**Kick-off memo: robotic pool cleaner**

A pool-equipment brand wants a corded robotic pool cleaner, which we build under contract. Its customers are home owners who now vacuum by hand. Plan for 40,000 a year. The ex-works cost must stay under 260 euros without power supply and cable.

**Cleaning**
- It cleans the floor and the walls, up to the waterline, of pools up to 5 m deep.
- It travels at 14 m/min or more on the floor.
- It filters at least 15 m³/h and holds back grains of 60 µm.
- It carries 1 kg of wet debris between emptyings, and the debris must stay inside when the pump stops.
- It must sink by itself, yet weigh no more than 1.5 kg under water once everything has soaked.

**Power**
- The brand keeps its poolside supply: 29 V DC, 180 W.
- The floating cable stays too: three cores, 12 mm thick, 18 m long. The electrics must reach IP68.

**Size and handling**
- With the handle upright it must stand in a space 500 mm long, 500 mm wide and 550 mm high.
- It may weigh up to 12.5 kg dry, without the cable.
- Owners lift it out by the handle while it is still full of water: allow 250 N. Some will haul it out by the cable, so allow 250 N there as well.

**Environment and care**
- It works in chlorinated or salt water and then lies in the sun on the deck.
- The owner must be able to empty the filter from above and clear a blocked pump without tools.
- A dealer must be able to change the cable and worn brushes with no more than a screwdriver.

Processes and suppliers are open. Please come back with a layout, the load cases behind it, and a plain statement of what still needs testing.

**Design reasoning**

**1. What the brief asks of the structure**

Four cases size the robot: 250 N at the handle, 250 N at the cable, 0.5 bar of water at 5 m, and a jammed brush. Traction is a small load. I expect a soaked weight of about 0.6 kg under water (5.9 N). At 15 m³/h through the 60 mm outlet, the jet adds 4.2 kg/s × 1.5 m/s = 6 N. With a friction of 1, each side can push about 6 N before it slips.

**2. Let the hull flood and keep one box dry**

A dry tub of 323 × 244 × 118 mm would displace 9.3 litres and float most of the robot. Separate pods for each motor would need more covers and wet wiring. So one box of 270 × 84 × 99 mm holds both gearmotors, the pump motor and the board. It lifts only 2.2 kg.

Three 8 mm shafts leave it through twin-lip seals. The motors are screwed into blind bosses, so no motor screw pierces a wall. The box is PBT with 30% glass. Its side wall is 3.3 mm thick and 96 mm high. Even without ribs it sees 0.05 × 96² / 8 × 6 / 3.3² = 32 MPa, a quarter of the material's 130 MPa or so. The 3 mm gasket cord lies in a 2.3 mm groove, and depth presses the cover on.

**3. Brushes that are also the wheels**

Separate wheels would take width from the brushes. A gear train over the 172 mm to each brush would need several idlers in gritty water. One toothed TPU track a side therefore drives both brush halves, and two motors steer by speed difference.

- The 16-tooth pulley turns at 65 rpm and the 18-tooth brush wheels at 58 rpm. On the 87 mm sponge rings that gives 15.8 m/min.
- Traction needs 6 N × 0.0435 m × 16/18 = 0.23 N·m at the pulley. The gearmotor gives 2.5 N·m; the rest is for brush drag and dirt.
- The pulley sits on the flatted 12 mm end of a stainless shaft. Its outer end runs on an acetal ball bearing carried by the side panel. A tang and slot join shaft and motor, so pulley and shaft draw out sideways with the box shut.
- Fitting the rollers stretches the track to about 30 N, which replaces an adjuster.

**4. Scrubbing between the wheels**

The main brushes roll, so they scrub little. A third brush under the middle is geared from the pulleys by 16/28 × 46/14 = 1.88, to 122 rpm. Its tips move at 0.47 m/s while the robot travels at about 0.26 m/s. They reach 1.5 mm below the main fins' tips.

**5. Two filters beside a central pump**

A bag under the floor would make the owner turn over a wet 11 kg robot. One large filter would push the pump, and so its jet, off centre. Two cartridges stand fore and aft of the box and lift out from above.

- Each has about 0.9 litre of dirt space. Four pleated packs of 50 µm polyester give about 0.28 m²; flat cloth of that size would give 0.13 m².
- The two inlet ports, 126 × 14.6 mm each, take 15 m³/h at 1.1 m/s. Silicone flaps close them at rest, and a hinged door under each filter lets the dirt out.
- The impeller's pitch is 66.5 mm. At 2,800 rpm it would move 30 m³/h without slip, so it must reach half of that. The motor gives 0.25 N·m, or 73 W.
- The outlet grille pulls out by hand. Nothing then keeps fingers from the turning impeller, so before release the pump needs an interlock that stops it whenever the grille is off. How it senses the grille has still to be worked out: the grille's hooks end 58 mm above the dry box, with the impeller between. A switch up there needs a sealed lead, and a magnet must be told from the pump motor's own field.
- With a lid up, fingers could also reach the impeller from the filter bay, through the 26 mm gap under its shroud. So the shroud has 32 fixed bars there, about 4 mm apart and tied by a hoop at their feet. They leave about 30 cm², which takes 15 m³/h at 1.4 m/s.

**6. A handle that floats and lifts**

Closed-cell foam in the handle's upper corners trims the robot and holds its top up on a wall. The shells round the foam flood, so the foam alone sets the lift and can be resized without touching the shells.

Each acetal pivot pin carries 125 N over 15 mm, which is about 25 MPa on its flats at the handle's stub. The pins bear 49 mm inboard of the legs' middle. That moment goes into two webs in each leg, 2 mm thick and 19 mm deep: 125 N × 49 mm / 236 mm³ = 26 MPa without the shell's help. Three notches a side let the handle stand aslant.

**7. Cable and current**

The cable enters through a bend guard and ends in a sealed three-pin plug. A clamp with three biting ribs stands over the plug and takes the pull. At rated load the motors draw (4 + 2 × 1.2) A × 24/29 = 5.3 A, before the voltage drop in the cable; the supply gives 6.2 A. The gearmotors' leads are long enough to hold the cover clear of the box.

**8. Where the cost aim decides**

Front and rear are the same parts turned half round, so one mould serves both lids, both filters and both brush guards. Left and right share their parts too. Brushed 24 V motors keep the board simple. Stainless steel is kept to shafts, pins, springs, washers and screws.

**Making**

- Injection moulding suits 40,000 a year for nearly every shell, gear and bracket, and asks for draft and even walls.
- ASA faces the sun. ABS makes the chassis. Acetal makes gears, rollers and latches. PP makes the filter frames.
- The chassis needs a large slide at each side for its track bay and posts.
- Brush tubes, third-brush cores and sponge rings are cut from continuous lengths.
- Drive shafts are turned, then milled for flats and slot.
- Rubber flaps and the gasket are compression moulded.
- Bought: motors, seals, bearings, plug and socket, bend guard, filter cloth, desiccant, pins, washers and screws.

**Assembly and service**

1. Fit seals, desiccant and gearmotors in the box, and pump motor, socket and board under its cover. Plug in the leads, close with six clips and eight screws, then leak test.
2. Add shroud, impeller and cable bridge.
3. Fit drain flaps, third brush and gears to the chassis. Join the motor unit to it with four screws.
4. Slide in the pulleys, drop in the filters and screw on the top frame with its handle.
5. Pass the plug through the hatch, clamp the cable and snap on the cover.
6. Fit lids and brush guards. Lay the brushes in from below, loop on the tracks, then push on the rollers.
7. Close the sides with floats, shrouds and panels.

For service, each panel comes off with four screws and frees its track. With both tracks off, two more screws release a pair of brush halves with the bracket between them. The cable clamp is reached through the rear filter bay.

**Check against the brief**

- Size: met, 436 mm long, 441 mm wide over the float caps, 474 mm high, within 500 × 500 × 550 mm.
- Dry mass: met, 11 kg of 12.5 kg.
- Speed: met, 15.8 m/min at rated motor speed, against 14 m/min.
- Flow of 15 m³/h: to be tested, also with loaded filters.
- 60 µm grains: the 50 µm cloth holds them; how much water slips past it through air vents and shell gaps is to be tested.
- 1 kg of wet debris: not shown. About 1.8 litres in all hold it only from 0.56 kg per litre up, and loose wet leaves may be lighter; to be tested with leaves, and the filters enlarged if need be.
- Debris kept in at rest: to be tested.
- Weight under water: estimated at 0.2 kg, and 0.6 kg soaked, in fresh water; to be tested. In sea water it does not yet sink by itself, as the next point shows.
- Walls and waterline: to be tested, and the weakest target. The jet alone presses with 6 N. With foam 43 mm high the soaked robot would weigh 8.8 N, which is 2.8 N too much. So the foam is 65 mm high: its extra 0.345 litre lifts 0.345 × 0.85 × 9.81 = 2.9 N more. That leaves 8.8 − 2.9 = 5.9 N soaked, and 4.9 − 2.9 = 2.0 N to sink with before the rings soak. Suction under the hull and the grip of the sponge rings are the only margin for debris and cable drag, so a narrower outlet or more flow must strengthen the jet. The 2.0 N are only 2% of the robot's 108 N, and sea water lifts about 2.5% more than fresh, or 2.6 N, so there it floats until the rings soak. More than 0.07 litre of foam must go, which the jet must also make up for. Sinking with dry rings must then be tested there, and climbing with full filters.
- 5 m and IP68: to be tested.
- 250 N at handle and at cable: the handle's legs see 26 MPa, and ASA yields at about 45 MPa. The cable clamp's acetal legs would see about 45 MPa if they were 3.6 mm thick. Acetal yields at about 65 MPa, which is too near for a full robot that could drop on someone's feet, so these legs are 6 mm thick. Bending both ways and the pull itself then give 125 N × 7 mm / 64 mm³ + 125 N × 5.5 mm / 119 mm³ + 125 N / 65 mm² = 21 MPa. The full load paths and the grip on the jacket are to be tested.
- Supply and cable: 5.3 A of 6.2 A at rated load, without the voltage drop over 18 m of cable, which raises the current; the margin is to be tested. At most 29 V − 154 W / 6.2 A = 4.2 V may be lost, so the brand must give the cores' resistance.
- Service: met for filters, which need no tools, and for brushes, which need a screwdriver. The cable needs one too, but the room for fingers at the plug's nut is to be tested. Clearing the pump is missed: the grille needs no tools, but without the interlock the impeller can turn under the owner's fingers. The bars also close off the impeller's underside, so whether hair wound round the hub there can be drawn out from above by hand is to be tested.
- Sun and pool chemicals: to be tested, above all acetal in chlorine. The latch springs are of 304 steel, which pits in salt water, and must become 316.
- Cost: not costed, so the 260 euros aren't shown; quotes are needed before release. Shared moulds, brushed motors and the single dry box serve it.

Two more faults stay open. The track's slack side stays taut only up to a pull of 60 N, while rated torque gives 2.5 / 0.0275 = 91 N and the peak of 6 N·m gives 218 N, so a jammed brush may make the track jump teeth. The gearmotors must be limited to 60 × 0.0275 = 1.65 N·m, or the track needs a tensioner. And a strip about 10 mm wide in the middle, where the brush halves meet, is not swept; the steering must overlap its runs to cover it.

The model does not yet have the pump's interlock, which is needed before release.

design.py (build123d, millimetres) builds the pieces and their assembly, and ends with product, the parts list, where each made piece names the folder of its shop programs. Its other words: bodies: what moves as one, the first standing still; joins: how the copies of a body hold; joints: a tree, each at 0 in the pose drawn; stops: copies that meet at the end of a range; couples: gears, screws, belts and cables; rolls: how it runs on the floor; springs: their two ends; cables: drawn only; order: each copy with the way it comes from, and how far; show: about six seconds of the product at work; along: threaded on before the wire is fixed; limbs: a latch, tab or flap that bends as part of its piece; yearly: how many are made in a year; spec: the ratings, loads, sizes and flows of such a product; drives: what moves each axis; tools: tool points with their payload. Part 1 of 4:

FILE: design.py
"""Corded robotic pool cleaner: two tracks, split brushes, a third brush, two filters and a floating handle.

x runs across the robot, y is the way it travels, z is up. Front and rear are alike, turned half round about z.
Wheels, gears and side covers are built about their own z, which is their distance from the robot's middle.
"""

import math
from functools import cache

from build123d import *


# Mouldings: walls, drafts
WALL, THIN, RIB = 2.5, 2.0, 1.6
DRAFT, LEAST_DRAFT = 1.0, 0.6
PLAY = 0.2  # a side, where mouldings run or slide
TIGHT = 0.08  # on the diameter, where they are pressed together; shoulders or stops hold each such fit both ways, and keys carry its torque
LEAD_IN = 0.5
LARGE, MEDIUM, SMALL = 4.2, 3.5, 2.9  # thread-forming screws
PILOT = {LARGE: 3.5, MEDIUM: 2.9, SMALL: 2.4}
CLEAR = {LARGE: 4.6, MEDIUM: 3.9, SMALL: 3.3, 4: 4.5}
BOSS = {LARGE: 9, MEDIUM: 7.5, SMALL: 6.4}
WASHER = 0.8

# Axes
AXLE_Y, AXLE_Z = 172, 46
ROLLER_Y, ROLLER_Z, ROLLER_D = 67.5, 127, 51
PULLEY_Z = 146
MODULE, PULLEY_TEETH, GEAR_TEETH = 3, 16, 28  # counts of teeth
FINE_MODULE, STAGE_TEETH, PINION_TEETH, FINE_SHIFT = 1.5, 46, 14, 0.25  # second stage
GEAR_Z = PULLEY_Z - MODULE * (PULLEY_TEETH + GEAR_TEETH) / 2
THIRD_Z = GEAR_Z - FINE_MODULE * (STAGE_TEETH + PINION_TEETH) / 2
PIVOT_Z, NOTCH_PITCH, HANDLE_LEAN = 217, 27, 2.5
HINGE_Y, HINGE_Z, HINGE_D, HINGE_X = 162, 121, 6, 99  # lid hinges

# Tracks and their wheels
TRACK_IN, TRACK_OUT = 166.9, 190
BAND, COG, LUG = 3, 3, 5.5  # thickness of the track, height of its teeth and of its lugs
TRACK_PRESS = 4  # the rollers push the track this far in
PULLEY_TIP, GEAR_TIP, WHEEL_TEETH = 26, 44.2, 18
WHEEL_TIP = (PULLEY_TIP + BAND / 2) * WHEEL_TEETH / PULLEY_TEETH - BAND / 2
WHEEL_IN, FLANGE_IN, FLANGE_OUT = 166, 190.4, 192.6
WHEEL_BORE, WHEEL_RIBS, SPLICE_D, SPLICE_STEP, SPLICE_END = 47, 6, 45.6, 180, 188
JOURNAL_D, JOURNAL_PIN_D, JOURNAL_TIP = 16, 14, 172
BEARING_BORE, BEARING_D, BEARING_WIDTH = 15, 32, 9  # standard bearing 6002
SHAFT_IN, SHAFT_OUT, SHAFT_D, SHAFT_END_D, SHAFT_FLATS = 143, 180, 14, 12, 9
TANG, SLOT_WIDTH, SLOT_DEPTH = 5, 5.2, 10  # coupling to the motor
STAGE_IN, STAGE_OUT = 152, 165.5
ROLLER_POST_D, GEAR_POST_D, GEAR_SEAT_D, GEAR_POST_END = 36, 22, 21, 196

# Brushes
BRUSH_D, TUBE_D, TUBE_IN, TUBE_OUT = 92, 48, 5, 164.5
MAT_IN, MAT_OUT, RING_IN, RING_OUT, FINS = 7, 156, 99, 125, 14
# The fins stand 2 proud of the fitted rings, so they bend as the robot settles; the third brush's blades reach further still.
RING_D, MAT_BORE, RING_BORE = 87, 47, 50  # before they are stretched on
MAT_TABS, TAB_NECK, TAB_HEAD, TAB_GAP = (20, 46, 72, 90, 137, 150), 3.5, 9.5, 1
DOGS, DOG_END = 6, 158  # keys between collar and mat
STUB_D, SPINDLE_D = 10, 8
CORE_IN, CORE_OUT, CORE_FLATS, CORE_HEX, STRIPS = 5, 130, 26, 13, 6
SCRUB = 1.5  # the third brush's blades reach this far under the fins' tips
GROOVE_FLOOR, GROOVE_ROOF, GROOVE_WIDTH = 9, 11.4, 6  # grooves of the third brush
SUPPORT_IN, PINION_JOURNAL_D = 133, 16

# Chassis
FLOOR_UNDER, FLOOR_TOP = 22, 25
TUB_X, TUB_Y, TUB_TOP, TUB_WALL = 161.5, 122, 140, 3
RECESS_X, RECESS_Y, RECESS_TOP = 147.5, 41, 118
TUNNEL_Y, TUNNEL_TOP = 39, 72.5
ARM_IN, ARM_OUT, ARM_TOP = 194.5, 197.5, 75
ARM_SCREW, ARM_BOSS_END, POST_BOSS_END = (134, 51), 203, 184
TABS_Y, TAB_WIDTH, TAB_CATCH_X = (-110, -37, 37, 110), 12, 188
BAY_Y, INLET_X, INLET_LENGTH, INLET_WIDTH, INLET_TOP = 85.5, 56, 130, 20, 39
DRAIN, DRAIN_D = (-85, 83), 68
LEDGE_X, LEDGE_Y, LEDGE_SCREW_Y = 153, 139, 131
RAIL_SCREWS_X, GUARD_SCREWS_X, GUARD_TOP = (-147, -82, 82, 147), (-70, 70), 97
STAY_SCREWS = ((-10, 112), (10, 112))
SUPPORT_SCREWS = ((139, -49), (139, 49))
SPINDLE_SCREW, TUNNEL_VENT = (0, 49), (90, 0)  # vents
FLOAT_AT, FLOAT_PEGS, FLOAT_PEG_D = (83.5, 51), (-18, 18), 10  # side floats

# Motor unit
BOX_X, BOX_Y, BOX_UNDER, BOX_TOP, BOX_CORNER, BOX_WALL = 135, 42, 91, 190, 10, 3.3
BOX_FLANGE, FLANGE_DEPTH, COVER_TOP = 8.5, 4.4, 193.5
EAR_SCREWS, EAR_Z, EAR_WIDTH, EAR_CHEEK = ((151, -34.5), (151, 34.5)), 134, 13.4, 2.3
MOTOR_FACE, BOX_RIBS_X = 130.8, (-99, -58, -11, 11, 58, 99)
FOOT_SCREWS, FOOT_Z, MOTOR_LUG = ((102, -31.5), (102, 31.5), (118, -31.5), (118, 31.5)), 116.5, 4
MOTOR_SHAFT_D, MOTOR_PILOT_D, SEAL_D, SEAL_WIDTH = 8, 14, 19, 7
GEARMOTOR_D, GEARMOTOR_BACK = 52, 35
PUMP_D, PUMP_UNDER, PUMP_HOLES = 63, 98, (17.5, 32)
CORD_D, GROOVE_DEPTH = 3, 2.3
CLIPS_X, CLIP_WIDTH, BOX_SCREWS_X, BOX_SCREW_Y, BOX_EAR_D = (-34, 34), 26, (-120, -78, 78, 120), 51.5, 8.4
IMPELLER_D, IMPELLER_UNDER, IMPELLER_TOP, BLADES, BLADE_SWEEP = 60, 221, 244, 3, 92
PUMP_LEGS, PUMP_LEG_Z = (40, 19), 204.5
CABLE_X, CABLE_D, SOCKET_D = 68, 12, 20
CLAMP_Z, CLAMP_HEIGHT, CLAMP_DEPTH, CLAMP_LEG_X, CLAMP_SCREW_X, CLAMP_FOOT_X = 244, 11, 11, 18.5, 12, 28.5
CLAMP_LEG, CLAMP_BITE = 6, 1.1
BOARD_X, BOARD_Z, BOARD_HOLES = -80, 187.5, (41, 28)  # it hangs under the cover, its parts downward
BOARD_LENGTH, BOARD_WIDTH, BOARD_THICKNESS, BOARD_CORNER = 92, 66, 1.6, 3
DESICCANT_X = -113

# Filters
FILTER_X, FILTER_DEPTH, FILTER_UNDER, FILTER_TOP, PANEL_DEPTH = 146, 55, 44, 166, 12.5
FILTER_WALL, FILTER_LEDGE = 2.4, 3.4
FILTER_GRIP_TOP, KEEPER_X = 226, 40
BARBS_X, CLASPS_X, CATCH_WIDTH = (-48, 48), (-96, 0, 96), 20
MOUTHS_X, MOUTH_Y, DOOR_Y, DOOR_UNDER = ((-137, -26), (-18, 137)), 13, 18, FILTER_UNDER - WALL
DOOR_HINGE, DOOR_PIN_D, DOOR_PIN_LENGTH, DOOR_LUG_Y, DOOR_OPEN = (-FILTER_X - 5, FILTER_UNDER + 3.6), 3, 20, 7, 90
DOOR_CATCH_X, DOOR_CATCH_Y, DOOR_CATCH_Z, DOOR_KEY_Y = FILTER_X + 2, 12, 63, 15
SKIRT_UNDER, VALVE_SEAT, VALVE_HINGE_Y = 32, 62, -5.4
VALVE_STUDS = [(INLET_X + 30 * k, -8.8) for k in range(-2, 3)]
GUIDE_X, GUIDE_TOP, END_GUIDE_TOP, GUIDE_SLOPE = 124, 80, 52, 30

# Top frame and lids
BRIDGE_TOP, BRIDGE_Y, CHEEK_X, CHEEK_UNDER, FRAME_WALL = 267.5, 43.4, 165.5, 92, 2.8
BRACKET_IN, BRACKET_OUT, BRACKET_Y, BRACKET_UNDER, BRACKET_TOP = 153, 166, 46, 198, 245
BRACKET_SCREWS = ((-30, 236.5), (30, 236.5))
DUCT_D, GRILLE_SEAT, GRILLE_CATCH = 64, 263, 255.5
GRILLE_NOTCH, GRILLE_KEY_HEIGHT = 8, 3  # keys in the grille's two notches hold it against the swirl
CABLE_COVER_END, HATCH_END, HATCH_Y, HATCH_UNDER, HATCH_HOOKS_X = 132, 124, 30, 250, (82, 110)  # hatch and hooks
DECK_OUT, GUSSETS_X, LID_GAP = 148, (-128, -95, -48, 0, 48, 95, 128), 0.4  # deck and wall under each lid
REST_X, REST_Z, CATCH_Z = 75, 250, 251.2
FAN_Z, LID_X = 20, 168.9
SEAM = ((43.5, 290, 0), (44.1, 255, 6), (58, 238, 30), (68, 205, 40), (70, 177, 8), (98, 172, 18), (123, 146, 60), (135, 117, 20), (136, CHEEK_UNDER, 0))
# Rows across the lid, fanned about z = FAN_Z: angle from upright, radius in the middle, then (x, radius) of the valley's edge,
# the ridge, the crown, the corner crease and the shoulder, and the radius at which the flank begins.
DOME_ROWS = (
    (6, 235, (38, 235), (54, 248), (100, 246), (135, 239), (159, 217), 195),
    (13, 240, (38, 240), (54, 252), (100, 249), (135, 243), (159, 217), 195),
    (20, 247, (39, 247), (55, 254), (100, 251), (135, 244), (160, 214), 193),
    (27, 247, (41, 246), (57, 251), (100, 248), (135, 240), (160, 209), 189),
    (34, 243, (43, 242), (59, 245), (100, 240), (135, 232), (160, 202), 185),
    (41, 238, (45, 236), (61, 237), (100, 232), (135, 224), (160, 196), 181),
    (48, 233, (46, 232), (62, 231), (100, 227), (135, 218), (160, 192), 177),
    (55, 229, (47, 228), (63, 227), (100, 224), (135, 214), (160, 188), 173),
)
LIP_ROWS = (
    DOME_ROWS[-1],
    (56, 232, (47, 231), (63, 230), (100, 227), (135, 217), (161, 191), 176),
    (60, 228, (47, 227), (63, 226), (100, 224), (135, 215), (161, 191), 176),
    (70, 212, (47, 211), (63, 210), (100, 208), (135, 200), (161, 180), 172),
)
LIP_FOOT, LID_NOSE, LIP_SLOPE = 160, 194.6, 1.35  # the lid's lower edge rises from here toward its nose
LATTICE_BACK, LATTICE_DEPTH, CELL_PITCH, ROW_PITCH, LATTICE_SEAT = 165.5, 13, 18, 9, 134
ROWS_Y = [LATTICE_BACK + 5.4 + k * ROW_PITCH for k in range(3)]
LATTICE_SCREWS = [(k * CELL_PITCH, ROWS_Y[1]) for k in (-4, 0, 4)]
TRAY_X, TRAY_END, TRAY_FLOOR, LATCH_TRAVEL = 29.5, 83.5, 246.5, 5
LATCH_BACK, LATCH_SCREWS, LATCH_POST_Y = 43.7, ((-16, 60), (16, 60)), 66
PIN_D, PIN_FLATS, PIN_END, BUTTON_TRAVEL, NOTCH_WALL = 10, 8, 186, 7.5, 2
BUTTON_SPRINGS_Y, BUTTON_SPRING_TOP = (-35.6, 35.6), 219  # beyond the ends of the pin's slot

# Side panels
PANEL_IN, PANEL_OUT, PANEL_UNDER, PANEL_BEVEL, LOBE_OUT = 195, 210, 19, 17, 204

# Handle, from its pivot
LEG_IN, LEG_SEAM, LEG_OUT, LEG_Y, STUB_END = 190, 201, 219, 17, BRACKET_OUT + 0.5
STUB_NECK_D, STUB_NECK, STUB_SHOULDER = 15, 170, 173.5  # the neck dips into the bracket when the handle is set aslant
NECK, RIM, FLOAT_IN, FLOAT_SEAM, LEG_SCREW_Z = 170, 251, 70, 188, 161
LEG_WEB_Y, LEG_WEB_OUT = 9.9, 209.8  # two deep webs inside each leg
FLOAT_VENT_X, FLOAT_VENT_D, GRIP_BLEND = 178, 3, 5
# Trim: the flooded robot weighs 0.2 kg under water, and 0.6 kg once its climbing rings have soaked. The foam's size sets this.
FOAM_UNDER, FOAM_TOP = NECK + 11, RIM - 5

ACROSS = Plane.YZ  # sketched in y and z, grown along x
ALONG = Plane(origin=(0, 0, 0), x_dir=(1, 0, 0), z_dir=(0, -1, 0))  # sketched in x and z, grown along -y
HALF_TURNS = (Rot(0, 0, 0), Rot(0, 0, 180))
CUT, KEEP = Mode.SUBTRACT, Mode.INTERSECT


# Outlines. Each is a function that gives its closed wire, moved inward by an inset, so that faces can be drafted.


def slope(degrees):
    return math.tan(math.radians(degrees))


def polar(radius, degrees):
    return radius * math.cos(math.radians(degrees)), radius * math.sin(math.radians(degrees))


def headings(circles):
    """The direction of the tangent from each circle (u, v, radius) to the next; a negative radius is passed clockwise."""
    pairs = zip(circles, circles[1:] + circles[:1])
    return [math.atan2(b[1] - a[1], b[0] - a[0]) + math.asin((a[2] - b[2]) / math.dist(a[:2], b[:2])) for a, b in pairs]


def touch(circle, heading):
    return circle[0] + circle[2] * math.sin(heading), circle[1] - circle[2] * math.cos(heading)


def swing(radius, arrives, leaves):
    return (leaves - arrives) % math.tau if radius > 0 else -((arrives - leaves) % math.tau)


def wrapped(circles):
    """The wire that runs anticlockwise round the circles like a belt."""
    ways, edges = headings(circles), []
    for k, here in enumerate(circles):
        if here[2]:
            turn = swing(here[2], ways[k - 1], ways[k])
            edges.append(Edge.make_three_point_arc(*(touch(here, ways[k - 1] + turn * part) for part in (0, 0.5, 1))))
        edges.append(Edge.make_line(touch(here, ways[k]), touch(circles[(k + 1) % len(circles)], ways[k])))
    return Wire(edges)


def lobes(*circles):
    return lambda inset=0: wrapped([(u, v, r - inset) for u, v, r in circles])


def mitred(points, inset):
    """For each corner of an anticlockwise polygon: its place after the inset, its mitre, and whether it is convex."""
    result = []
    for before, here, after in zip(points[-1:] + points, points, points[1:] + points[:1]):
        a, b = (Vector(*here) - Vector(*before)).normalized(), (Vector(*after) - Vector(*here)).normalized()
        mitre = Vector(-a.Y - b.Y, a.X + b.X) / (1 + a.dot(b))
        result.append((Vector(*here) + mitre * inset, mitre, a.cross(b).Z > 0))
    return result


def corners(*points):
    """A polygon through (u, v) or, with a rounded corner, (u, v, radius)."""
    if sum(a[0] * b[1] - a[1] * b[0] for a, b in zip(points, points[1:] + points[:1])) < 0:
        points = points[::-1]

    def outline(inset=0):
        circles = []
        for point, (place, mitre, convex) in zip(points, mitred([p[:2] for p in points], inset)):
            radius = point[2] if len(point) > 2 else 0
            radius = radius and (max(radius - inset, 0.3) if convex else -max(radius + inset, 0.3))
            circles.append((place.X + mitre.X * radius, place.Y + mitre.Y * radius, radius))
        return wrapped(circles)

    return outline


def paired(*half):
    """Points on the positive side, followed by their mirror images."""
    return *half, *((-p[0], *p[1:]) for p in reversed(half) if p[0])


def oblong(u0, u1, v0, v1, radius=0):
    return corners((u0, v0, radius), (u1, v0, radius), (u1, v1, radius), (u0, v1, radius))


def centred(width, height, radius=0, at=(0, 0)):
    return oblong(at[0] - width / 2, at[0] + width / 2, at[1] - height / 2, at[1] + height / 2, radius)


def hexagon(flats):
    return corners(*(polar(flats / math.sqrt(3), 30 + 60 * k) for k in range(6)))


def flatted(d, flats):
    """A circle with two flats, which face along v."""

    def outline(inset=0):
        r, v = d / 2 - inset, flats / 2 - inset
        u = math.sqrt(r * r - v * v)
        return Wire([Edge.make_three_point_arc((u, -v), (r, 0), (u, v)), Edge.make_line((u, v), (-u, v)),
                     Edge.make_three_point_arc((-u, v), (-r, 0), (-u, -v)), Edge.make_line((-u, -v), (u, -v))])

    return outline


def toothed(count, flank, first=90):
    """A toothed wheel; flank gives (radius, half the tooth's thickness) at its root, middle and tip."""

    def outline(inset=0):
        edges, step = [], 360 / count
        sides = [(r - inset, math.degrees((half - inset) / r)) for r, half in flank]
        for k in range(count):
            rising, falling = ([polar(r, first + k * step + way * half) for r, half in sides] for way in (-1, 1))
            following = polar(sides[0][0], first + (k + 1) * step - sides[0][1])
            edges += [Edge.make_three_point_arc(*rising), Edge.make_line(rising[2], falling[2]),
                      Edge.make_three_point_arc(*falling[::-1]), Edge.make_line(falling[0], following)]
        return Wire(edges)

    return outline


def involute(module, count, root, tip, shift=0):
    """The flank of a 20 degree tooth, with a backlash of 0.1 module on each wheel."""
    base = module * count / 2 * math.cos(math.radians(20))
    unrolled = lambda r: math.tan(angle := math.acos(min(base / r, 1))) - angle
    at_base = (math.pi / 2 + 2 * shift * slope(20) - 0.1) / count + unrolled(module * count / 2)
    return [(r, r * (at_base - unrolled(r))) for r in (root, (max(root, base) + tip) / 2, tip)]


# Features


def sketch(outline, level=0, on=Plane.XY, inset=0):
    return on.offset(level) * Face(outline(inset))


def stepped(outline, levels, on=Plane.XY):
    """The outline grown through (level, inset) pairs, for drafts and chamfers."""
    return Solid.make_loft([on.offset(level) * outline(inset) for level, inset in levels], ruled=True)


def drafted(outline, start, end, draft=DRAFT, on=Plane.XY, inset=0):
    """An extrusion that has its size at start and narrows toward end."""
    return stepped(outline, ((start, inset), (end, inset + abs(end - start) * slope(draft))), on)


def prism(outline, start, end, on=Plane.XY, inset=0):
    return Solid.extrude(sketch(outline, start, on, inset), on.z_dir * (end - start))


def peg(d, start, end, at=(0, 0), on=Plane.XY, draft=DRAFT):
    """A round boss or hole that has its size at start and narrows toward end."""
    base = Plane(on.from_local_coords((*at, start)), on.x_dir, on.z_dir * math.copysign(1, end - start))
    height = abs(end - start)
    return Solid.make_cone(d / 2, d / 2 - height * slope(draft), height, base) if draft else Solid.make_cylinder(d / 2, height, base)


def bore(d, start, end, at=(0, 0), on=Plane.XY):
    return peg(d, start, end, at, on, draft=0)


def pilot(size, start, end, at=(0, 0), on=Plane.XY):
    """The cored hole in which a thread-forming screw cuts its thread."""
    return peg(PILOT[size], start, end, at, on, LEAST_DRAFT)


def profile(*points):
    """A sketch through (radius, z), to be revolved about z."""
    return sketch(corners(*points), on=ALONG)


def sleeve(outside, inside, start, end, at=(0, 0), on=Plane.XY, draft=LEAST_DRAFT):
    """A ring that has these diameters at start and thins toward end."""
    lean = abs(end - start) * slope(draft)
    section = profile((inside / 2, start), (outside / 2, start), (outside / 2 - lean, end), (inside / 2 + lean, end))
    return on * Pos(*at) * Solid.revolve(section, 360, Axis.Z)


def spoke(inner, outer, start, end, thickness=RIB):
    """A radial rib along x that has its thickness at end and grows toward start."""
    return drafted(oblong(inner, outer, -thickness / 2, thickness / 2), end, start, -LEAST_DRAFT)


def both_ends(*solids):
    """The solids, and the same turned half round about z."""
    return [turn * solid for turn in HALF_TURNS for solid in solids]


def four_corners(u, v):
    return [(a * u, b * v) for a in (-1, 1) for b in (-1, 1)]


# Chassis


def tub_y(z):
    return TUB_Y + (z - FLOOR_UNDER) * slope(LEAST_DRAFT)


def wheel_well():
    """The room beyond an end wall and between its arms."""
    foot = ARM_IN + (ARM_TOP - FLOOR_UNDER) * slope(LEAST_DRAFT)
    return drafted(oblong(-foot, foot, TUB_Y, 260), FLOOR_UNDER, TUB_TOP, LEAST_DRAFT)


def track_bay():
    """The open side of the chassis, above its floor and its end walls."""
    outline = corners(*paired((TUB_Y - TUB_WALL, FLOOR_TOP), (TUB_Y - TUB_WALL, ARM_TOP), (150, ARM_TOP), (150, 200)))
    return drafted(outline, TUB_X, ARM_OUT + 1, -LEAST_DRAFT, ACROSS)


def gear_recess():
    return drafted(oblong(-RECESS_Y, RECESS_Y, FLOOR_TOP + 0.15, RECESS_TOP), RECESS_X, TUB_X, -LEAST_DRAFT, ACROSS)


def shaft_hole():
    return peg(SHAFT_D + 2 * PLAY, TUB_X - 4, WHEEL_IN, (0, PULLEY_Z), ACROSS, -LEAST_DRAFT)


def tunnel(wall=0):
    """The hollow in the floor in which the third brush runs."""
    y, top, end = TUNNEL_Y + wall, TUNNEL_TOP + wall, RECESS_X - 3 + 2 * wall
    arch = corners(*paired((y + 0.1, FLOOR_UNDER - 4), (y - 0.6, top - 19 - 0.6 * wall, 20 + wall), (y - 19 - 0.6 * wall, top, 12 + wall)))
    return prism(arch, -end, end, ACROSS) & drafted(centred(2 * end, 200), FLOOR_UNDER - 4, top + 1)


@cache
def tub_room():
    """The inside of the tub, round the tunnel and the two gear recesses."""
    room = drafted(centred(2 * (TUB_X - 3.9), 2 * (TUB_Y - TUB_WALL), 4), FLOOR_TOP, 200, -LEAST_DRAFT)
    bulge = drafted(oblong(RECESS_X - 3.5, 175, -RECESS_Y - 3.6, RECESS_Y + 3.6, 3), FLOOR_TOP - 1, RECESS_TOP + WALL, LEAST_DRAFT)
    return room.cut(tunnel(TUB_WALL), *both_ends(bulge))


COLLAR_PLAN = centred(INLET_LENGTH, INLET_WIDTH, 3, (INLET_X, 0))


def collar_inset(z):
    """The taper of the inlet's collar, on which the filter's skirt seats."""
    return -1.6 - (INLET_TOP - z) * slope(4)


def filter_guides():
    """Ribs that carry one filter. Their sloping tops lead it in from anywhere in the bay, first across and then along."""
    near, far, run = BAY_Y - FILTER_DEPTH / 2 - 0.3, BAY_Y + FILTER_DEPTH / 2 + 0.3, slope(GUIDE_SLOPE)
    foot, shelf, lean = FLOOR_TOP - 1, FILTER_UNDER + 0.2, (GUIDE_TOP - FLOOR_TOP) * slope(LEAST_DRAFT)
    inner = corners((TUNNEL_Y + 2, foot), (near + 7.2, foot), (near + 7, shelf), (near, shelf), (near - lean, GUIDE_TOP), (near - lean - 9, GUIDE_TOP + 9 / run),
                    (BOX_Y + 3, GUIDE_TOP + 9 / run), (TUNNEL_Y + 2, shelf))
    outer = corners((TUB_Y - 1, foot), (far - 7.2, foot), (far - 7, shelf), (far, shelf), (far + lean, GUIDE_TOP), (TUB_Y - 1, GUIDE_TOP + (TUB_Y - 1 - far - lean) / run))
    ribs = [prism(side, x - 2, x + 2, ACROSS) & drafted(centred(2.8, 300, at=(x, 0)), foot, 100, LEAST_DRAFT) for side in (inner, outer) for x in (-GUIDE_X, GUIDE_X)]
    # The pair at the hinge's end stands too close for the door's catch, so a filter that is turned round doesn't go down
    for way, apart in ((-1, DOOR_LUG_Y + 5.5), (1, DOOR_KEY_Y + 3.3)):
        end, wall = FILTER_X + 0.1, TUB_X - 2.5
        side = corners(*((way * x, z) for x, z in ((end, foot), (wall, foot), (wall, END_GUIDE_TOP + (wall - end) / run), (end + 0.3, END_GUIDE_TOP))))
        ribs += [prism(side, -200, 0, ALONG) & drafted(centred(400, 2.6, at=(0, y)), foot, 100, LEAST_DRAFT) for y in (BAY_Y - apart, BAY_Y + apart)]
    return ribs + [drafted(centred(2.4, 2 * MOUTH_Y, at=(-35, BAY_Y)), foot, DOOR_UNDER - 0.1)]


def floor_openings():
    """What passes through the floor on one side: inlet, pinion window, tab catches and drain windows."""
    inlet = Pos(0, BAY_Y) * stepped(COLLAR_PLAN, ((FLOOR_UNDER - 1, -0.6), (INLET_TOP, 0.6)))
    pinion = drafted(oblong(RECESS_X - 8, STAGE_OUT + 0.5, -15, 15, 2), FLOOR_UNDER - 1, THIRD_Z + 15)
    catches = [oblong(TAB_CATCH_X - 8, TAB_CATCH_X, y - TAB_WIDTH / 2 - 0.5, y + TAB_WIDTH / 2 + 0.5) for y in TABS_Y]
    windows = [centred(14, 20, 1, (178, y)) for y in (-75, 75)]
    return [inlet, pinion, *(prism(o, FLOOR_UNDER - 1, FLOOR_TOP) for o in catches + windows)]


@cache
def make_chassis():
    end_y, notch = TUB_Y - TUB_WALL, JOURNAL_D / 2 + PLAY
    side_view = corners(*paired((TUB_Y, FLOOR_UNDER), (tub_y(TUB_TOP), TUB_TOP), (end_y - 1, TUB_TOP), (100, 168, 12), (62, 170, 8), (52, 183, 6)))
    arm = [(end_y + 0.4, FLOOR_UNDER), (148, FLOOR_UNDER, 4), (AXLE_Y - notch, 34, 2), (AXLE_Y - notch, AXLE_Z + notch, notch - 0.1),
           (AXLE_Y + notch, AXLE_Z + notch, notch - 0.1), (AXLE_Y + notch, 35, 2), (190, 35, 3), (199, 54, 14), (188, 72, 12), (end_y + 0.4, ARM_TOP - 0.4)]
    with BuildPart() as chassis:
        extrude(sketch(side_view, on=ACROSS), ARM_OUT, both=True)
        add(both_ends(track_bay()), mode=CUT)
        add(both_ends(prism(oblong(ARM_IN, 200, -end_y + 0.5, end_y - 0.5), 0, 30)), mode=CUT)
        arms = [prism(corners(*((way * p[0], *p[1:]) for p in arm)), ARM_IN, ARM_OUT, ACROSS) for way in (-1, 1)]
        add([a.cut(*both_ends(wheel_well())) for a in both_ends(*arms)])
        add([tub_room(), tunnel()], mode=CUT)
        add(both_ends(gear_recess()), mode=CUT)

        # Posts for the rollers, the floats and the compound gear, the drive shaft's bearing, the arms' ribs, and bosses for the side panel
        posts, holes = [], []
        post_foot = ROLLER_POST_D + 2 * (ROLLER_MIDDLE - TUB_X + 1) * slope(LEAST_DRAFT)
        arm_rib = ((TUB_Y - 1, 28), (TUB_Y + 1, 28), (TUB_Y + 1, 65), (186, 65), (186, 67), (TUB_Y - 1, 67))
        for way in (-1, 1):
            roller, screw = (way * ROLLER_Y, ROLLER_Z), (way * ARM_SCREW[0], ARM_SCREW[1])
            posts += [sleeve(post_foot, ROLLER_POST_D - 5.2, TUB_X - 1, FLANGE_OUT, roller, ACROSS),
                      drafted(corners(*((way * y, z) for y, z in arm_rib)), ARM_OUT - 1, ARM_OUT + 3, on=ACROSS),
                      sleeve(ROLLER_POST_D + 3, ROLLER_POST_D - 2, TUB_X - 1, WHEEL_IN, roller, ACROSS),
                      peg(BOSS[LARGE] + 0.5, TUB_X - 1, POST_BOSS_END, roller, ACROSS, LEAST_DRAFT),
                      peg(BOSS[MEDIUM] + 0.5, ARM_OUT - 1, ARM_BOSS_END, screw, ACROSS),
                      *(sleeve(FLOAT_PEG_D, FLOAT_PEG_D - 4, TUB_X - 1, TUB_X + 12, (way * FLOAT_AT[0] + y, FLOAT_AT[1]), ACROSS) for y in FLOAT_PEGS)]
            holes += [pilot(LARGE, POST_BOSS_END, TUB_X, roller, ACROSS), pilot(MEDIUM, ARM_BOSS_END, ARM_IN - 1, screw, ACROSS)]
        gear_post = profile((8, RECESS_X - 1), (12.2, RECESS_X - 1), (12.1, STAGE_IN - 0.4), (GEAR_POST_D / 2, STAGE_IN - 0.4), (GEAR_POST_D / 2 - 0.4, FLANGE_IN),
                            (GEAR_SEAT_D / 2, FLANGE_IN), (GEAR_SEAT_D / 2, GEAR_POST_END - 2), (GEAR_SEAT_D / 2 - LEAD_IN, GEAR_POST_END), (8.55, GEAR_POST_END))
        posts += [ACROSS * Pos(0, GEAR_Z) * Solid.revolve(gear_post, 360, Axis.Z), peg(SHAFT_D + 6, TUB_X - 1, WHEEL_IN - 0.5, (0, PULLEY_Z), ACROSS)]
        holes += [drafted(centred(2, 30, at=(0, GEAR_Z)), GEAR_POST_END - 6, GEAR_POST_END + 1, -DRAFT, ACROSS), shaft_hole()]

        # Bosses for the motor unit, the third brush's supports and spindle, and the brush stay; a vent lets the air out of the tunnel
        posts += [peg(BOSS[LARGE], RECESS_TOP + 1, EAR_Z, at) & peg(BOSS[LARGE] - 1.8, EAR_Z, RECESS_TOP, at, draft=-30) for at in EAR_SCREWS]
        holes += [pilot(LARGE, EAR_Z, RECESS_TOP + THIN, at) for at in EAR_SCREWS]
        posts += [peg(BOSS[MEDIUM] + 0.5, FLOOR_TOP - 1, 37, at) for at in (*SUPPORT_SCREWS, *STAY_SCREWS, SPINDLE_SCREW)]
        holes += [pilot(MEDIUM, FLOOR_UNDER, 35, at) for at in (*SUPPORT_SCREWS, *STAY_SCREWS, SPINDLE_SCREW)]
        holes.append(bore(4, TUNNEL_TOP, TUNNEL_TOP + TUB_WALL, TUNNEL_VENT))

        # Ribbed ledge for the top frame, with the brush guard's posts under it
        under = TUB_TOP - WALL
        posts.append(prism(oblong(-LEDGE_X, LEDGE_X, TUB_Y, LEDGE_Y, 1), under, TUB_TOP))
        gusset = prism(corners((TUB_Y, TUB_TOP - 1), (LEDGE_Y - 1, TUB_TOP - 1), (LEDGE_Y - 1, 130), (TUB_Y, 102)), -LEDGE_X, LEDGE_X, ACROSS)
        posts += [gusset & drafted(centred(THIN + 0.2, 60, at=(x, LEDGE_Y)), TUB_TOP, 100, LEAST_DRAFT) for x in (*RAIL_SCREWS_X, -114, -48, -22, 22, 48, 114)]
        posts += [peg(BOSS[MEDIUM] + 0.5, under + 1, TUB_TOP - 14, (x, LEDGE_SCREW_Y)) for x in RAIL_SCREWS_X]
        holes += [pilot(MEDIUM, TUB_TOP, TUB_TOP - 12, (x, LEDGE_SCREW_Y)) for x in RAIL_SCREWS_X]
        for x in GUARD_SCREWS_X:
            at = (x, LEDGE_SCREW_Y)
            posts.append(peg(9, under + 1, GUARD_TOP, at, draft=LEAST_DRAFT))
            holes += [pilot(MEDIUM, GUARD_TOP, GUARD_TOP + 13, at), peg(4.6, TUB_TOP, GUARD_TOP + 15, at, draft=LEAST_DRAFT)]

        # Inlet collar, and ribs that guide and carry the filter
        posts += [Pos(0, BAY_Y) * stepped(COLLAR_PLAN, [(z, collar_inset(z)) for z in (FLOOR_TOP - 1, INLET_TOP)]), *filter_guides()]

        # Spoked drain opening, with a recess for its flap
        cross = [Pos(*DRAIN) * Rot(0, 0, angle) * prism(centred(DRAIN_D, 4), 0, 30) for angle in (-45, 45)]
        holes += [*bore(DRAIN_D - 8, FLOOR_UNDER, FLOOR_TOP, DRAIN).cut(bore(12, 0, 30, DRAIN), *cross).solids(),
                  bore(DRAIN_D + 2, FLOOR_UNDER, FLOOR_UNDER + 1, DRAIN), bore(4, FLOOR_UNDER, FLOOR_TOP, DRAIN)]
        add(both_ends(*posts))
        add(both_ends(*holes, *floor_openings()), mode=CUT)
    return chassis.part


@cache
def make_drain_flap():
    """Lies under the spokes: suction holds it shut, and the water's weight opens it when the robot is lifted."""
    with BuildPart() as flap:
        revolve(profile((0, -1.5), (DRAIN_D / 2, -1.5), (DRAIN_D / 2, 0), (1.95, 0), (1.95, 2), (2.6, 2), (2.6, 2.6), (1.2, 6), (0, 6)), Axis.Z)
    return flap.part


GUARD_X = 156
GUARD_SECTION = ((124.5, GUARD_TOP), (180, GUARD_TOP, 30), (199, 93, 3), (200, 86), (198, 86), (197.2, 91.3, 1), (179.8, GUARD_TOP - THIN, 28), (124.5, GUARD_TOP - THIN))


@cache
def make_brush_guard():
    cheek = corners((125, GUARD_TOP - 1), (180, GUARD_TOP - 1), (170, 94), (150, 90, 40), (130, 76), (125, 76))
    with BuildPart() as guard:
        extrude(sketch(corners(*GUARD_SECTION), on=ACROSS), GUARD_X, both=True)
        add(drafted(centred(2 * GUARD_X, 500), 80, 100), mode=KEEP)
        for x in (-GUARD_X + 2, -52, 52, GUARD_X - 2):
            add(prism(cheek, x - 2, x + 2, ACROSS) & drafted(oblong(x - 1, x + 1, 125.2, 190), GUARD_TOP, 70, LEAST_DRAFT))
        add([bore(CLEAR[MEDIUM], 90, GUARD_TOP, (x, LEDGE_SCREW_Y)) for x in GUARD_SCREWS_X], mode=CUT)
    return guard.part


def stubs(d, at, length):
    """Two bearing stubs along x, hollow from their tips, one on each side of a plate."""
    ring = profile((0, 0), (d / 2, 0), (d / 2 - 0.16, length - 1), (d / 2 - 0.7, length), (0, length))
    stub = Solid.revolve(ring, 360, Axis.Z).cut(peg(d - 4.4, length, 1))
    return [ACROSS * Pos(*at) * turn * stub for turn in (Rot(0, 0, 0), Rot(0, 180, 0))]


@cache
def make_brush_stay():
    # Carries the inner ends of two brush halves
    foot = FLOOR_UNDER - WALL
    blade = corners((TUB_Y + 0.3, foot), (132, foot, 4), (AXLE_Y + 22, AXLE_Z - 22, 20), (AXLE_Y + 22, AXLE_Z + 22, 20), (tub_y(72) + 0.3, 72))
    with BuildPart() as stay:
        add(stepped(blade, ((-1.8, 0.1), (0, 0), (1.8, 0.1)), ACROSS))
        add(drafted(oblong(STAY_SCREWS[0][1] - 6, TUB_Y + 6, foot, FLOOR_UNDER), 0, 17, LEAST_DRAFT, ACROSS))
        add(drafted(oblong(STAY_SCREWS[0][1] - 6, TUB_Y + 6, foot, FLOOR_UNDER), 0, -17, LEAST_DRAFT, ACROSS))
        add(stubs(STUB_D, (AXLE_Y, AXLE_Z), 15))
        add([bore(CLEAR[MEDIUM], foot, FLOOR_UNDER, at) for at in STAY_SCREWS], mode=CUT)
    return stay.part


@cache
def make_side_float():
    # Closed-cell foam, trapped between the tub and the side panel's ribs
    with BuildPart() as foam:
        add(stepped(centred(65, 50, 6), ((TUB_X + 0.1, 0), (PANEL_IN - 2, 0.8), (PANEL_IN + 0.4, 2.5))))
        add([peg(FLOAT_PEG_D + 0.1, TUB_X, TUB_X + 14, (y, 0), draft=LEAST_DRAFT) for y in FLOAT_PEGS], mode=CUT)
    return foam.part


# Tracks and gears


def track_circles():
    """What the middle of the track runs round, seen from the side."""
    wheel, roller = WHEEL_TIP + BAND / 2, -(ROLLER_D / 2 - TRACK_PRESS + LUG + BAND / 2)
    return [(0, PULLEY_Z, PULLEY_TIP + BAND / 2), (-ROLLER_Y, ROLLER_Z, roller), (-AXLE_Y, AXLE_Z, wheel), (AXLE_Y, AXLE_Z, wheel), (ROLLER_Y, ROLLER_Z, roller)]


@cache
def track_teeth():
    """Place and heading of each tooth, evenly spaced from the top of the drive pulley."""
    path = wrapped(track_circles())
    count = 2 * round(path.length * PULLEY_TEETH / (2 * math.tau * (PULLEY_TIP + BAND / 2)))
    start = path.edges()[0].length / 2 / path.length
    spots = [(start + k / count) % 1 for k in range(count)]
    return [(path.position_at(s), math.degrees(math.atan2(path.tangent_at(s).Y, path.tangent_at(s).X))) for s in spots]


def wheel_phase(y):
    """The turn of the brush wheel at y that brings a gap under the track's outermost tooth."""
    place, _ = max(track_teeth(), key=lambda tooth: tooth[0].X * y)
    return math.degrees(math.atan2(place.Y - AXLE_Z, place.X - y))


@cache
def make_track():
    width, band = TRACK_OUT - TRACK_IN, lobes(*track_circles())
    cog = sketch(corners(*paired((2.75, BAND / 2 - 0.6), (1.8, BAND / 2 + COG))))
    lug = sketch(corners(*paired((4.6, -BAND / 2 + 0.8), (2.8, -BAND / 2 - LUG, 1.2))))
    places = [Location(place, heading) for place, heading in track_teeth()]
    with BuildPart() as track:
        with BuildSketch(Plane.XY.offset(TRACK_IN)):
            add(sketch(band, inset=-BAND / 2))
            add(sketch(band, inset=BAND / 2), mode=CUT)
            add([place * cog for place in places] + [place * lug for place in places[::2]])
        extrude(amount=width)
    return track.part


PULLEY_WEB = FLANGE_OUT - BEARING_WIDTH - 1.2


@cache
def make_drive_pulley():
    root = PULLEY_Z - GEAR_Z - GEAR_TIP - 0.5
    teeth = toothed(PULLEY_TEETH, involute(MODULE, PULLEY_TEETH, root, PULLEY_TIP), 90 + 180 / PULLEY_TEETH)
    rim, seat, web = 2 * root - 4, BEARING_D - TIGHT, PULLEY_WEB - THIN
    with BuildPart() as pulley:
        add(drafted(teeth, FLANGE_IN, WHEEL_IN, LEAST_DRAFT))
        revolve(profile((0, FLANGE_IN), (29, FLANGE_IN), (29, FLANGE_OUT - 1), (28, FLANGE_OUT), (0, FLANGE_OUT)), Axis.Z)
        add([peg(rim, FLANGE_OUT, PULLEY_WEB), peg(rim - 0.4, WHEEL_IN, web)], mode=CUT)
        revolve(profile((seat / 2 - 1.5, web + 1), (seat / 2 + 1.7, web + 1), (seat / 2 + 1.45, FLANGE_OUT), (seat / 2 + LEAD_IN, FLANGE_OUT), (seat / 2, FLANGE_OUT - 1),
                        (seat / 2, FLANGE_OUT - BEARING_WIDTH), (seat / 2 - 1.5, FLANGE_OUT - BEARING_WIDTH)), Axis.Z)
        add(drafted(flatted(SHAFT_END_D + 5, SHAFT_FLATS + 5), web + 1, WHEEL_IN, LEAST_DRAFT))
        with PolarLocations(0, 8, 22.5):
            add(spoke(seat / 2 + 1, rim / 2 + 0.5, web + 1, FLANGE_OUT - 2))
            add(spoke(7, rim / 2 + 0.5, web + 1, WHEEL_IN + 1))
        add(stepped(flatted(SHAFT_END_D - TIGHT, SHAFT_FLATS - TIGHT), ((WHEEL_IN, -LEAD_IN), (WHEEL_IN + 1, -0.1), (PULLEY_WEB - 8, 0), (PULLEY_WEB, 0))), mode=CUT)
    return pulley.part


@cache
def make_drive_shaft():
    # Its slot takes the gearmotor's tang, so that it draws out with the pulley
    r, end = SHAFT_D / 2, SHAFT_END_D / 2
    with BuildPart() as shaft:
        revolve(profile((0, SHAFT_IN), (r - LEAD_IN, SHAFT_IN), (r, SHAFT_IN + LEAD_IN), (r, WHEEL_IN), (end, WHEEL_IN),
                        (end, SHAFT_OUT - LEAD_IN), (end - LEAD_IN, SHAFT_OUT), (0, SHAFT_OUT)), Axis.Z)
        with BuildSketch(Plane.XY.offset(WHEEL_IN)):
            with GridLocations(0, SHAFT_FLATS + SHAFT_D, 1, 2):
                Rectangle(SHAFT_D, SHAFT_D)
        extrude(amount=SHAFT_OUT - WHEEL_IN, mode=CUT)
        with BuildSketch(Plane.XY.offset(SHAFT_IN)):
            Rectangle(2 * SHAFT_D, SLOT_WIDTH)
        extrude(amount=SLOT_DEPTH, mode=CUT)
    return shaft.part


def gear_bore():
    return peg(GEAR_POST_D + 2 * PLAY, STAGE_IN, TRACK_OUT, draft=LEAST_DRAFT)


@cache
def make_compound_gear():
    root, fine = PULLEY_Z - GEAR_Z - PULLEY_TIP - 0.5, FINE_MODULE * (STAGE_TEETH / 2 - FINE_SHIFT)
    coarse_teeth = toothed(GEAR_TEETH, involute(MODULE, GEAR_TEETH, root, GEAR_TIP))
    fine_teeth = toothed(STAGE_TEETH, involute(FINE_MODULE, STAGE_TEETH, fine - 1.25 * FINE_MODULE, fine + FINE_MODULE, -FINE_SHIFT))
    web, hub = STAGE_OUT + WALL, GEAR_POST_D + 5.4
    with BuildPart() as gear:
        add(drafted(coarse_teeth, STAGE_OUT, TRACK_OUT, LEAST_DRAFT))
        add(drafted(fine_teeth, STAGE_OUT, STAGE_IN, LEAST_DRAFT))
        add([peg(2 * root - 4, TRACK_OUT, web, draft=LEAST_DRAFT), peg(2 * fine - 8.5, STAGE_IN, STAGE_OUT)], mode=CUT)
        add([peg(hub, web, TRACK_OUT, draft=LEAST_DRAFT), peg(hub + 0.4, STAGE_OUT, STAGE_IN, draft=LEAST_DRAFT)])
        with PolarLocations(0, 9, 10):
            add(spoke(hub / 2 - 1, root - 1.5, web, TRACK_OUT - 1))
            add(spoke(hub / 2 - 1, fine - 3.5, STAGE_OUT, STAGE_IN + 2))
        add(gear_bore(), mode=CUT)
    return gear.part


@cache
def make_gear_washer():
    """Lies between the post's shoulder and a socket of the side panel."""
    seat = (GEAR_SEAT_D + PLAY) / 2
    with BuildPart() as washer:
        revolve(profile((seat + LEAD_IN, FLANGE_IN), (20, FLANGE_IN), (20, FLANGE_OUT), (seat + THIN, FLANGE_OUT), (seat + THIN - 0.1, FLANGE_OUT + 1.4),
                        (seat, FLANGE_OUT + 1.4), (seat, FLANGE_IN + LEAD_IN)), Axis.Z)
    return washer.part


ROLLER_MIDDLE = (WHEEL_IN + FLANGE_OUT) / 2


@cache
def make_guide_roller():
    hole = ROLLER_POST_D + 2 * PLAY
    with BuildPart() as roller:
        for end in (WHEEL_IN + PLAY, FLANGE_OUT - PLAY):
            add([sleeve(ROLLER_D, ROLLER_D - 5, ROLLER_MIDDLE, end), sleeve(hole + 5, hole, ROLLER_MIDDLE, end)])
        add(sleeve(ROLLER_D - 2, hole + 2, ROLLER_MIDDLE - 1, ROLLER_MIDDLE + 1))
    return roller.part


# Brushes


def splice(d, start, *levels):
    """Points on a land between wheel and collar, which has its diameter at start and narrows outward."""
    return [(d / 2 - (z - start) * slope(DRAFT), z) for z in levels]


def wheel_bore():
    return peg(JOURNAL_PIN_D + 0.5, ARM_IN, JOURNAL_TIP, draft=LEAST_DRAFT)


@cache
def make_brush_wheel():
    root = WHEEL_TIP - COG - 0.5
    teeth = toothed(WHEEL_TEETH, ((root, 2.4), (root + 1.8, 2), (WHEEL_TIP, 1.4)), 180 / WHEEL_TEETH)
    hub, seat = JOURNAL_PIN_D + 5.4, WHEEL_BORE / 2
    with BuildPart() as wheel:
        add(drafted(teeth, FLANGE_IN, WHEEL_IN + 0.5, LEAST_DRAFT))
        revolve(profile((0, FLANGE_IN), (33.5, FLANGE_IN), (33.5, FLANGE_OUT - 1.2), (31.5, FLANGE_OUT), (22, FLANGE_OUT), (21.5, FLANGE_OUT - 0.6),
                        (hub / 2 + 0.5, FLANGE_OUT - 0.6), (hub / 2, ARM_IN - 0.4), (0, ARM_IN - 0.4)), Axis.Z)
        revolve(profile((0, WHEEL_IN), (seat + LEAD_IN, WHEEL_IN), *splice(WHEEL_BORE, WHEEL_IN, WHEEL_IN + 1, SPLICE_STEP),
                        *splice(SPLICE_D, SPLICE_STEP, SPLICE_STEP + 1, FLANGE_IN - 0.5), (0, FLANGE_IN - 0.5)), Axis.Z, mode=CUT)
        add(peg(hub + 0.3, FLANGE_IN, JOURNAL_TIP))
        with PolarLocations(0, WHEEL_RIBS):
            add(spoke(hub / 2 - 1.5, seat + 1, FLANGE_IN, SPLICE_END - 5, THIN))
        add([wheel_bore(), peg(JOURNAL_PIN_D + 1.5, ARM_IN - 0.4, ARM_IN - 1, draft=45)], mode=CUT)
    return wheel.part


JOURNAL_HEAD = ARM_OUT + 0.4
JOURNAL_NECK = corners(*paired((JOURNAL_D / 2 + 0.1, -JOURNAL_D / 2 - 0.1, 3), (JOURNAL_D / 2 + 0.1, JOURNAL_D / 2 + 0.1, JOURNAL_D / 2)))


def journal_pocket():
    return drafted(JOURNAL_NECK, JOURNAL_HEAD + WALL, ARM_IN + 1.5, inset=2.7)


@cache
def make_brush_journal():
    """Stands still in the arm's notch, where the side panel keeps it. The wheel turns on its long pin, with room for the nylon to swell, and the chassis doesn't wear."""
    pin, shoulder, head = JOURNAL_PIN_D / 2, ARM_IN - PLAY, JOURNAL_HEAD
    tip = pin - (shoulder - JOURNAL_TIP) * slope(LEAST_DRAFT)
    with BuildPart() as journal:
        revolve(profile((0, JOURNAL_TIP), (tip - LEAD_IN, JOURNAL_TIP), (tip, JOURNAL_TIP + 1), (pin, shoulder), (pin, head), (12, head),
                        (12, head + 1.5), (11, head + WALL), (0, head + WALL)), Axis.Z)
        add(drafted(JOURNAL_NECK, head, shoulder, LEAST_DRAFT))
        add([peg(JOURNAL_PIN_D - 5.4, JOURNAL_TIP, head, draft=LEAST_DRAFT), journal_pocket()], mode=CUT)
    return journal.part


def tube_spigot(start, end):
    """Glued into the brush tube."""
    r, tip = TUBE_D / 2 - THIN - 0.05, end + math.copysign(1.5, start - end)
    return profile((r - 2.3, start), (r, start), (r - 0.12, tip), (r - 0.7, end), (r - 2.1, end))


@cache
def make_brush_collar():
    """Its spigot goes nearly to the wheel's floor and is tight at both ends; the wheel's ribs lie in its slots."""
    face, deep = WHEEL_IN + 0.5, SPLICE_D / 2
    lands = (*splice(WHEEL_BORE + TIGHT, WHEEL_IN, face, face + 4), (WHEEL_BORE / 2 - 0.4, face + 4.4), *splice(SPLICE_D + TIGHT, SPLICE_STEP, SPLICE_STEP + 1, SPLICE_END - 1))
    with BuildPart() as collar:
        revolve(profile((19.7, TUBE_OUT), (32, TUBE_OUT), (32.2, MAT_OUT + 1), (33.8, MAT_OUT + 1, 0.6), (34, face), *lands,
                        (deep - 0.8, SPLICE_END), (deep - 2.1, SPLICE_END), (deep - 2.4, face), (19.7, face)), Axis.Z)
        revolve(tube_spigot(TUBE_OUT, TUBE_OUT - 14), Axis.Z)
        with PolarLocations(0, WHEEL_RIBS):
            add(drafted(oblong(18, 26, -1.15, 1.15), SPLICE_END - 5.5, SPLICE_END + 1, -DRAFT), mode=CUT)
        with PolarLocations(0, DOGS):
            add(spoke(TUBE_D / 2 + 0.3, 32.6, TUBE_OUT + 1, DOG_END + 0.3, RIB))
    return collar.part


@cache
def make_brush_tube():
    with BuildPart() as tube:
        with BuildSketch(Plane.XY.offset(TUBE_IN)):
            Circle(TUBE_D / 2)
            Circle(TUBE_D / 2 - THIN, mode=CUT)
        extrude(amount=TUBE_OUT - TUBE_IN)
    return tube.part


@cache
def make_brush_disc():
    face, hole = TUBE_IN - WALL, STUB_D / 2 + PLAY
    with BuildPart() as disc:
        revolve(profile((hole + LEAD_IN, face), (34, face), (35, face + 1), (35, TUBE_IN), (hole + 2.3, TUBE_IN), (hole + 2.1, 16), (hole + 0.15, 16), (hole, face + LEAD_IN)), Axis.Z)
        revolve(tube_spigot(TUBE_IN, TUBE_IN + 14), Axis.Z)
        with PolarLocations(0, 6):
            add(spoke(hole + 1.5, TUBE_D / 2 - 3.5, TUBE_IN, 14))
        # Holes that flood the tube, whose air would float the robot
        with PolarLocations(16.5, 6, 30):
            add(bore(5, face, TUBE_IN), mode=CUT)
    return disc.part


MAT_END = TUBE_OUT - 0.3


def mat_seam():
    """The joint at which the mat opens, toward +y: hammer-headed tabs on one edge button into the other."""
    def edge(gap):
        points = [(-3.5 + gap, MAT_IN - 1)]
        for z in MAT_TABS:
            half = ((-3.5 + gap, TAB_NECK / 2 + gap), (0.5 - gap, TAB_NECK / 2 + gap), (0.5 - gap, TAB_HEAD / 2 + gap), (3 + gap, TAB_HEAD / 2 + gap))
            points += [(x, z - v) for x, v in half] + [(x, z + v) for x, v in reversed(half)]
        return points + [(-3.5 + gap, MAT_END + 1)]

    return prism(corners(*edge(0), *reversed(edge(TAB_GAP))), -TUBE_D / 2 + 3, -TUBE_D / 2 - THIN - 0.5, ALONG)

@cache
def make_brush_mat():
    """Wrapped round its tube and buttoned shut, so that the owner can renew it."""
    root, tip, slit = TUBE_D / 2 + 1, BRUSH_D / 2, 2
    step = (RING_IN - 1 - MAT_IN + slit) / 3
    spans = [(MAT_IN + k * step, MAT_IN + (k + 1) * step - slit) for k in range(3)] + [(RING_OUT + 1, MAT_OUT)]
    fin = corners((root, -1.1), (tip, -0.6), (tip, 0.6), (root, 1.1))
    blade = corners((root, -2.6), (tip - 2.5, -3.4), (tip - 2.5, 3.4), (root, 2.6))
    blades_at = [MAT_IN + 6.5 + 13 * k for k in range(7)] + [RING_OUT + 9, MAT_OUT - 8]
    blades = [prism(blade, z - 0.6, z + 0.6) for z in blades_at]
    with BuildPart() as mat:
        add(sleeve(TUBE_D + 2 * THIN, MAT_BORE, MAT_IN, MAT_END, draft=0))
        with PolarLocations(0, DOGS):
            add(prism(oblong(20, 30, -RIB / 2 - PLAY, RIB / 2 + PLAY), DOG_END, MAT_END), mode=CUT)
        add(mat_seam(), mode=CUT)
        with PolarLocations(0, FINS):
            add([prism(fin, *span) for span in spans])
        with PolarLocations(0, FINS - 1, 90 + 360 / FINS, 360 * (FINS - 1) / FINS):
            add(blades)
    return mat.part


@cache
def make_climbing_ring():
    with BuildPart() as ring:
        with BuildSketch(Plane.XY.offset(RING_IN)):
            Circle(RING_D / 2)
            Circle(RING_BORE / 2, mode=CUT)
        extrude(amount=RING_OUT - RING_IN)
    return ring.part


def core_section():
    """The third brush's extruded core: a T groove in each of its faces."""
    face, mouth = CORE_FLATS / 2, THIN / 2 + PLAY
    groove = paired((6, face), (mouth, face), (mouth, GROOVE_ROOF), (GROOVE_WIDTH / 2, GROOVE_ROOF), (GROOVE_WIDTH / 2, GROOVE_FLOOR))
    turned = [Vector(r, -v).rotate(Axis.Z, k * 360 / STRIPS) for k in range(STRIPS) for v, r in groove]
    return [(p.X, p.Y) for p in turned]


@cache
def make_third_brush_core():
    with BuildPart() as core:
        extrude(sketch(corners(*core_section()), CORE_IN), CORE_OUT - CORE_IN)
        extrude(sketch(hexagon(CORE_HEX), CORE_IN), CORE_OUT - CORE_IN, mode=CUT)
    return core.part


@cache
def make_bristle_strip():
    """Bladed heads, each on two stems that bend, on a foot that slides into the core."""
    foot, heads = GROOVE_WIDTH / 2 - 0.1, 4
    section = paired((foot, GROOVE_FLOOR + 0.1), (foot, GROOVE_ROOF - 0.1), (THIN / 2, GROOVE_ROOF - 0.1), (0.8, 28), (2.4, 29.5), (2.4, 31), (0.4, THIRD_Z + SCRUB))
    length = (CORE_OUT - CORE_IN) / heads
    with BuildPart() as strip:
        extrude(sketch(corners(*((r, v) for v, r in section)), CORE_IN + 0.2), CORE_OUT - CORE_IN - 0.4)
        add([prism(centred(11, 6, 0, (21.5, CORE_IN + k * length / 2)), -5, 5, ALONG) for k in range(2 * heads + 1)], mode=CUT)
        add([prism(centred(14, 1.4, 0, (32, CORE_IN + k * length)), -5, 5, ALONG) for k in range(1, heads)], mode=CUT)
    return strip.part


def core_plug(start, end):
    return stepped(hexagon(CORE_HEX + TIGHT), ((start, 0), (start + math.copysign(3, end - start), 0), (end - math.copysign(1.5, end - start), 0.2), (end, 0.7)))


@cache
def make_core_cap():
    with BuildPart() as cap:
        add(bore(CORE_FLATS + 2, CORE_IN - WALL, CORE_IN))
        add(core_plug(CORE_IN, CORE_IN + 12))
        add(peg(SPINDLE_D + 2 * PLAY, CORE_IN + 12, CORE_IN - WALL, draft=-LEAST_DRAFT), mode=CUT)
    return cap.part


@cache
def make_core_ring():
    with BuildPart() as ring:
        add(bore(CORE_FLATS + 2, CORE_OUT, CORE_OUT + WALL))
        add(prism(hexagon(CORE_HEX + 0.3), CORE_OUT, CORE_OUT + WALL), mode=CUT)
    return ring.part


@cache
def make_brush_pinion():
    pitch = FINE_MODULE * (PINION_TEETH / 2 + FINE_SHIFT)
    teeth = toothed(PINION_TEETH, involute(FINE_MODULE, PINION_TEETH, pitch - 1.25 * FINE_MODULE, pitch + 0.9 * FINE_MODULE, FINE_SHIFT), 90 + 180 / PINION_TEETH)
    shoulder, end = CORE_OUT + WALL, STAGE_OUT - 0.5
    with BuildPart() as pinion:
        add(drafted(teeth, STAGE_IN - 1, end, LEAST_DRAFT))
        add(peg(PINION_JOURNAL_D, STAGE_IN - 1, shoulder, draft=LEAST_DRAFT))
        add(core_plug(shoulder, CORE_OUT - 14))
        add([peg(13, end, STAGE_IN + 1), peg(11, STAGE_IN + 1, shoulder + 2), peg(8.6, shoulder + 2, CORE_OUT - 14)], mode=CUT)
    return pinion.part


@cache
def make_third_brush_support():
    """Bearing for the pinion's journal, and the strap that covers the pinion from below."""
    foot, reach, end = FLOOR_UNDER - WALL, SUPPORT_SCREWS[1][1] + 6, STAGE_IN - 1.5
    web = corners(*paired((24, foot + 1), (9, THIRD_Z + 11, 6)))
    with BuildPart() as support:
        add(drafted(oblong(-reach, reach, foot, FLOOR_UNDER), SUPPORT_IN, SUPPORT_IN + 12, LEAST_DRAFT))
        add(drafted(oblong(-18, 18, foot, FLOOR_UNDER), SUPPORT_IN, STAGE_OUT, LEAST_DRAFT))
        add(drafted(web, SUPPORT_IN, SUPPORT_IN + WALL))
        add(peg(PINION_JOURNAL_D + 5.4, SUPPORT_IN, end, (0, THIRD_Z), draft=LEAST_DRAFT))
        add(drafted(oblong(-1.1, 1.1, foot + 1, THIRD_Z), SUPPORT_IN, end - 1, LEAST_DRAFT))
        add(peg(PINION_JOURNAL_D + 2 * PLAY, end, SUPPORT_IN, (0, THIRD_Z), draft=LEAST_DRAFT), mode=CUT)
        add([bore(CLEAR[MEDIUM], -foot + 1, -FLOOR_UNDER - 1, (y, x), ALONG) for x, y in SUPPORT_SCREWS], mode=CUT)
    return support.part


@cache
def make_third_brush_spindle():
    # Bridges the tunnel between the two halves, and is screwed on from below
    foot, span, reach = FLOOR_UNDER - WALL, TUNNEL_Y - 0.6, SPINDLE_SCREW[1] + 5
    blade = corners(*paired((span, foot), (span, FLOOR_UNDER + 8, 3), (7, THIRD_Z + 10, 8)))
    with BuildPart() as spindle:
        add(stepped(blade, ((-1.6, 0.1), (0, 0), (1.6, 0.1)), ACROSS))
        add(both_ends(stepped(oblong(span - 4, reach, foot, FLOOR_UNDER), ((-6, 0.06), (0, 0), (6, 0.06)), ACROSS)))
        add(stubs(SPINDLE_D, (0, THIRD_Z), 13))
        add(both_ends(bore(CLEAR[MEDIUM], foot, FLOOR_UNDER, SPINDLE_SCREW)), mode=CUT)
    return spindle.part


# Side panels

PANEL_OUTLINE = lobes(*paired((AXLE_Y + 4, PANEL_UNDER + 31, 31), (62, 122, -32), (0, PULLEY_Z + 1, 28)))
SIDE_LOBES = corners(*paired((89, 70), (89, 160, 19), (30, 123), (20, 100)))
PANEL_SCREWS = [((way * y, z), *rest) for (y, z), *rest in (((ROLLER_Y, ROLLER_Z), POST_BOSS_END, LOBE_OUT, LARGE), (ARM_SCREW, ARM_BOSS_END, PANEL_OUT, MEDIUM)) for way in (-1, 1)]
PANEL_STEPS = ((PANEL_IN, 0), (PANEL_IN + 6, 0.4), (PANEL_IN + 8.5, 2.2), (PANEL_OUT, PANEL_BEVEL))


@cache
def panel_room():
    main = stepped(PANEL_OUTLINE, ((PANEL_IN - 5, THIN + 0.2), (PANEL_IN + 5.3, WALL), (PANEL_IN + 6.6, 3.6), (PANEL_OUT - 2.3, PANEL_BEVEL + 0.5)))
    return main.fuse(stepped(SIDE_LOBES, ((PANEL_IN - 5, THIN + 0.2), (LOBE_OUT - 3.2, WALL), (LOBE_OUT - 2.3, 3.4)))).clean()
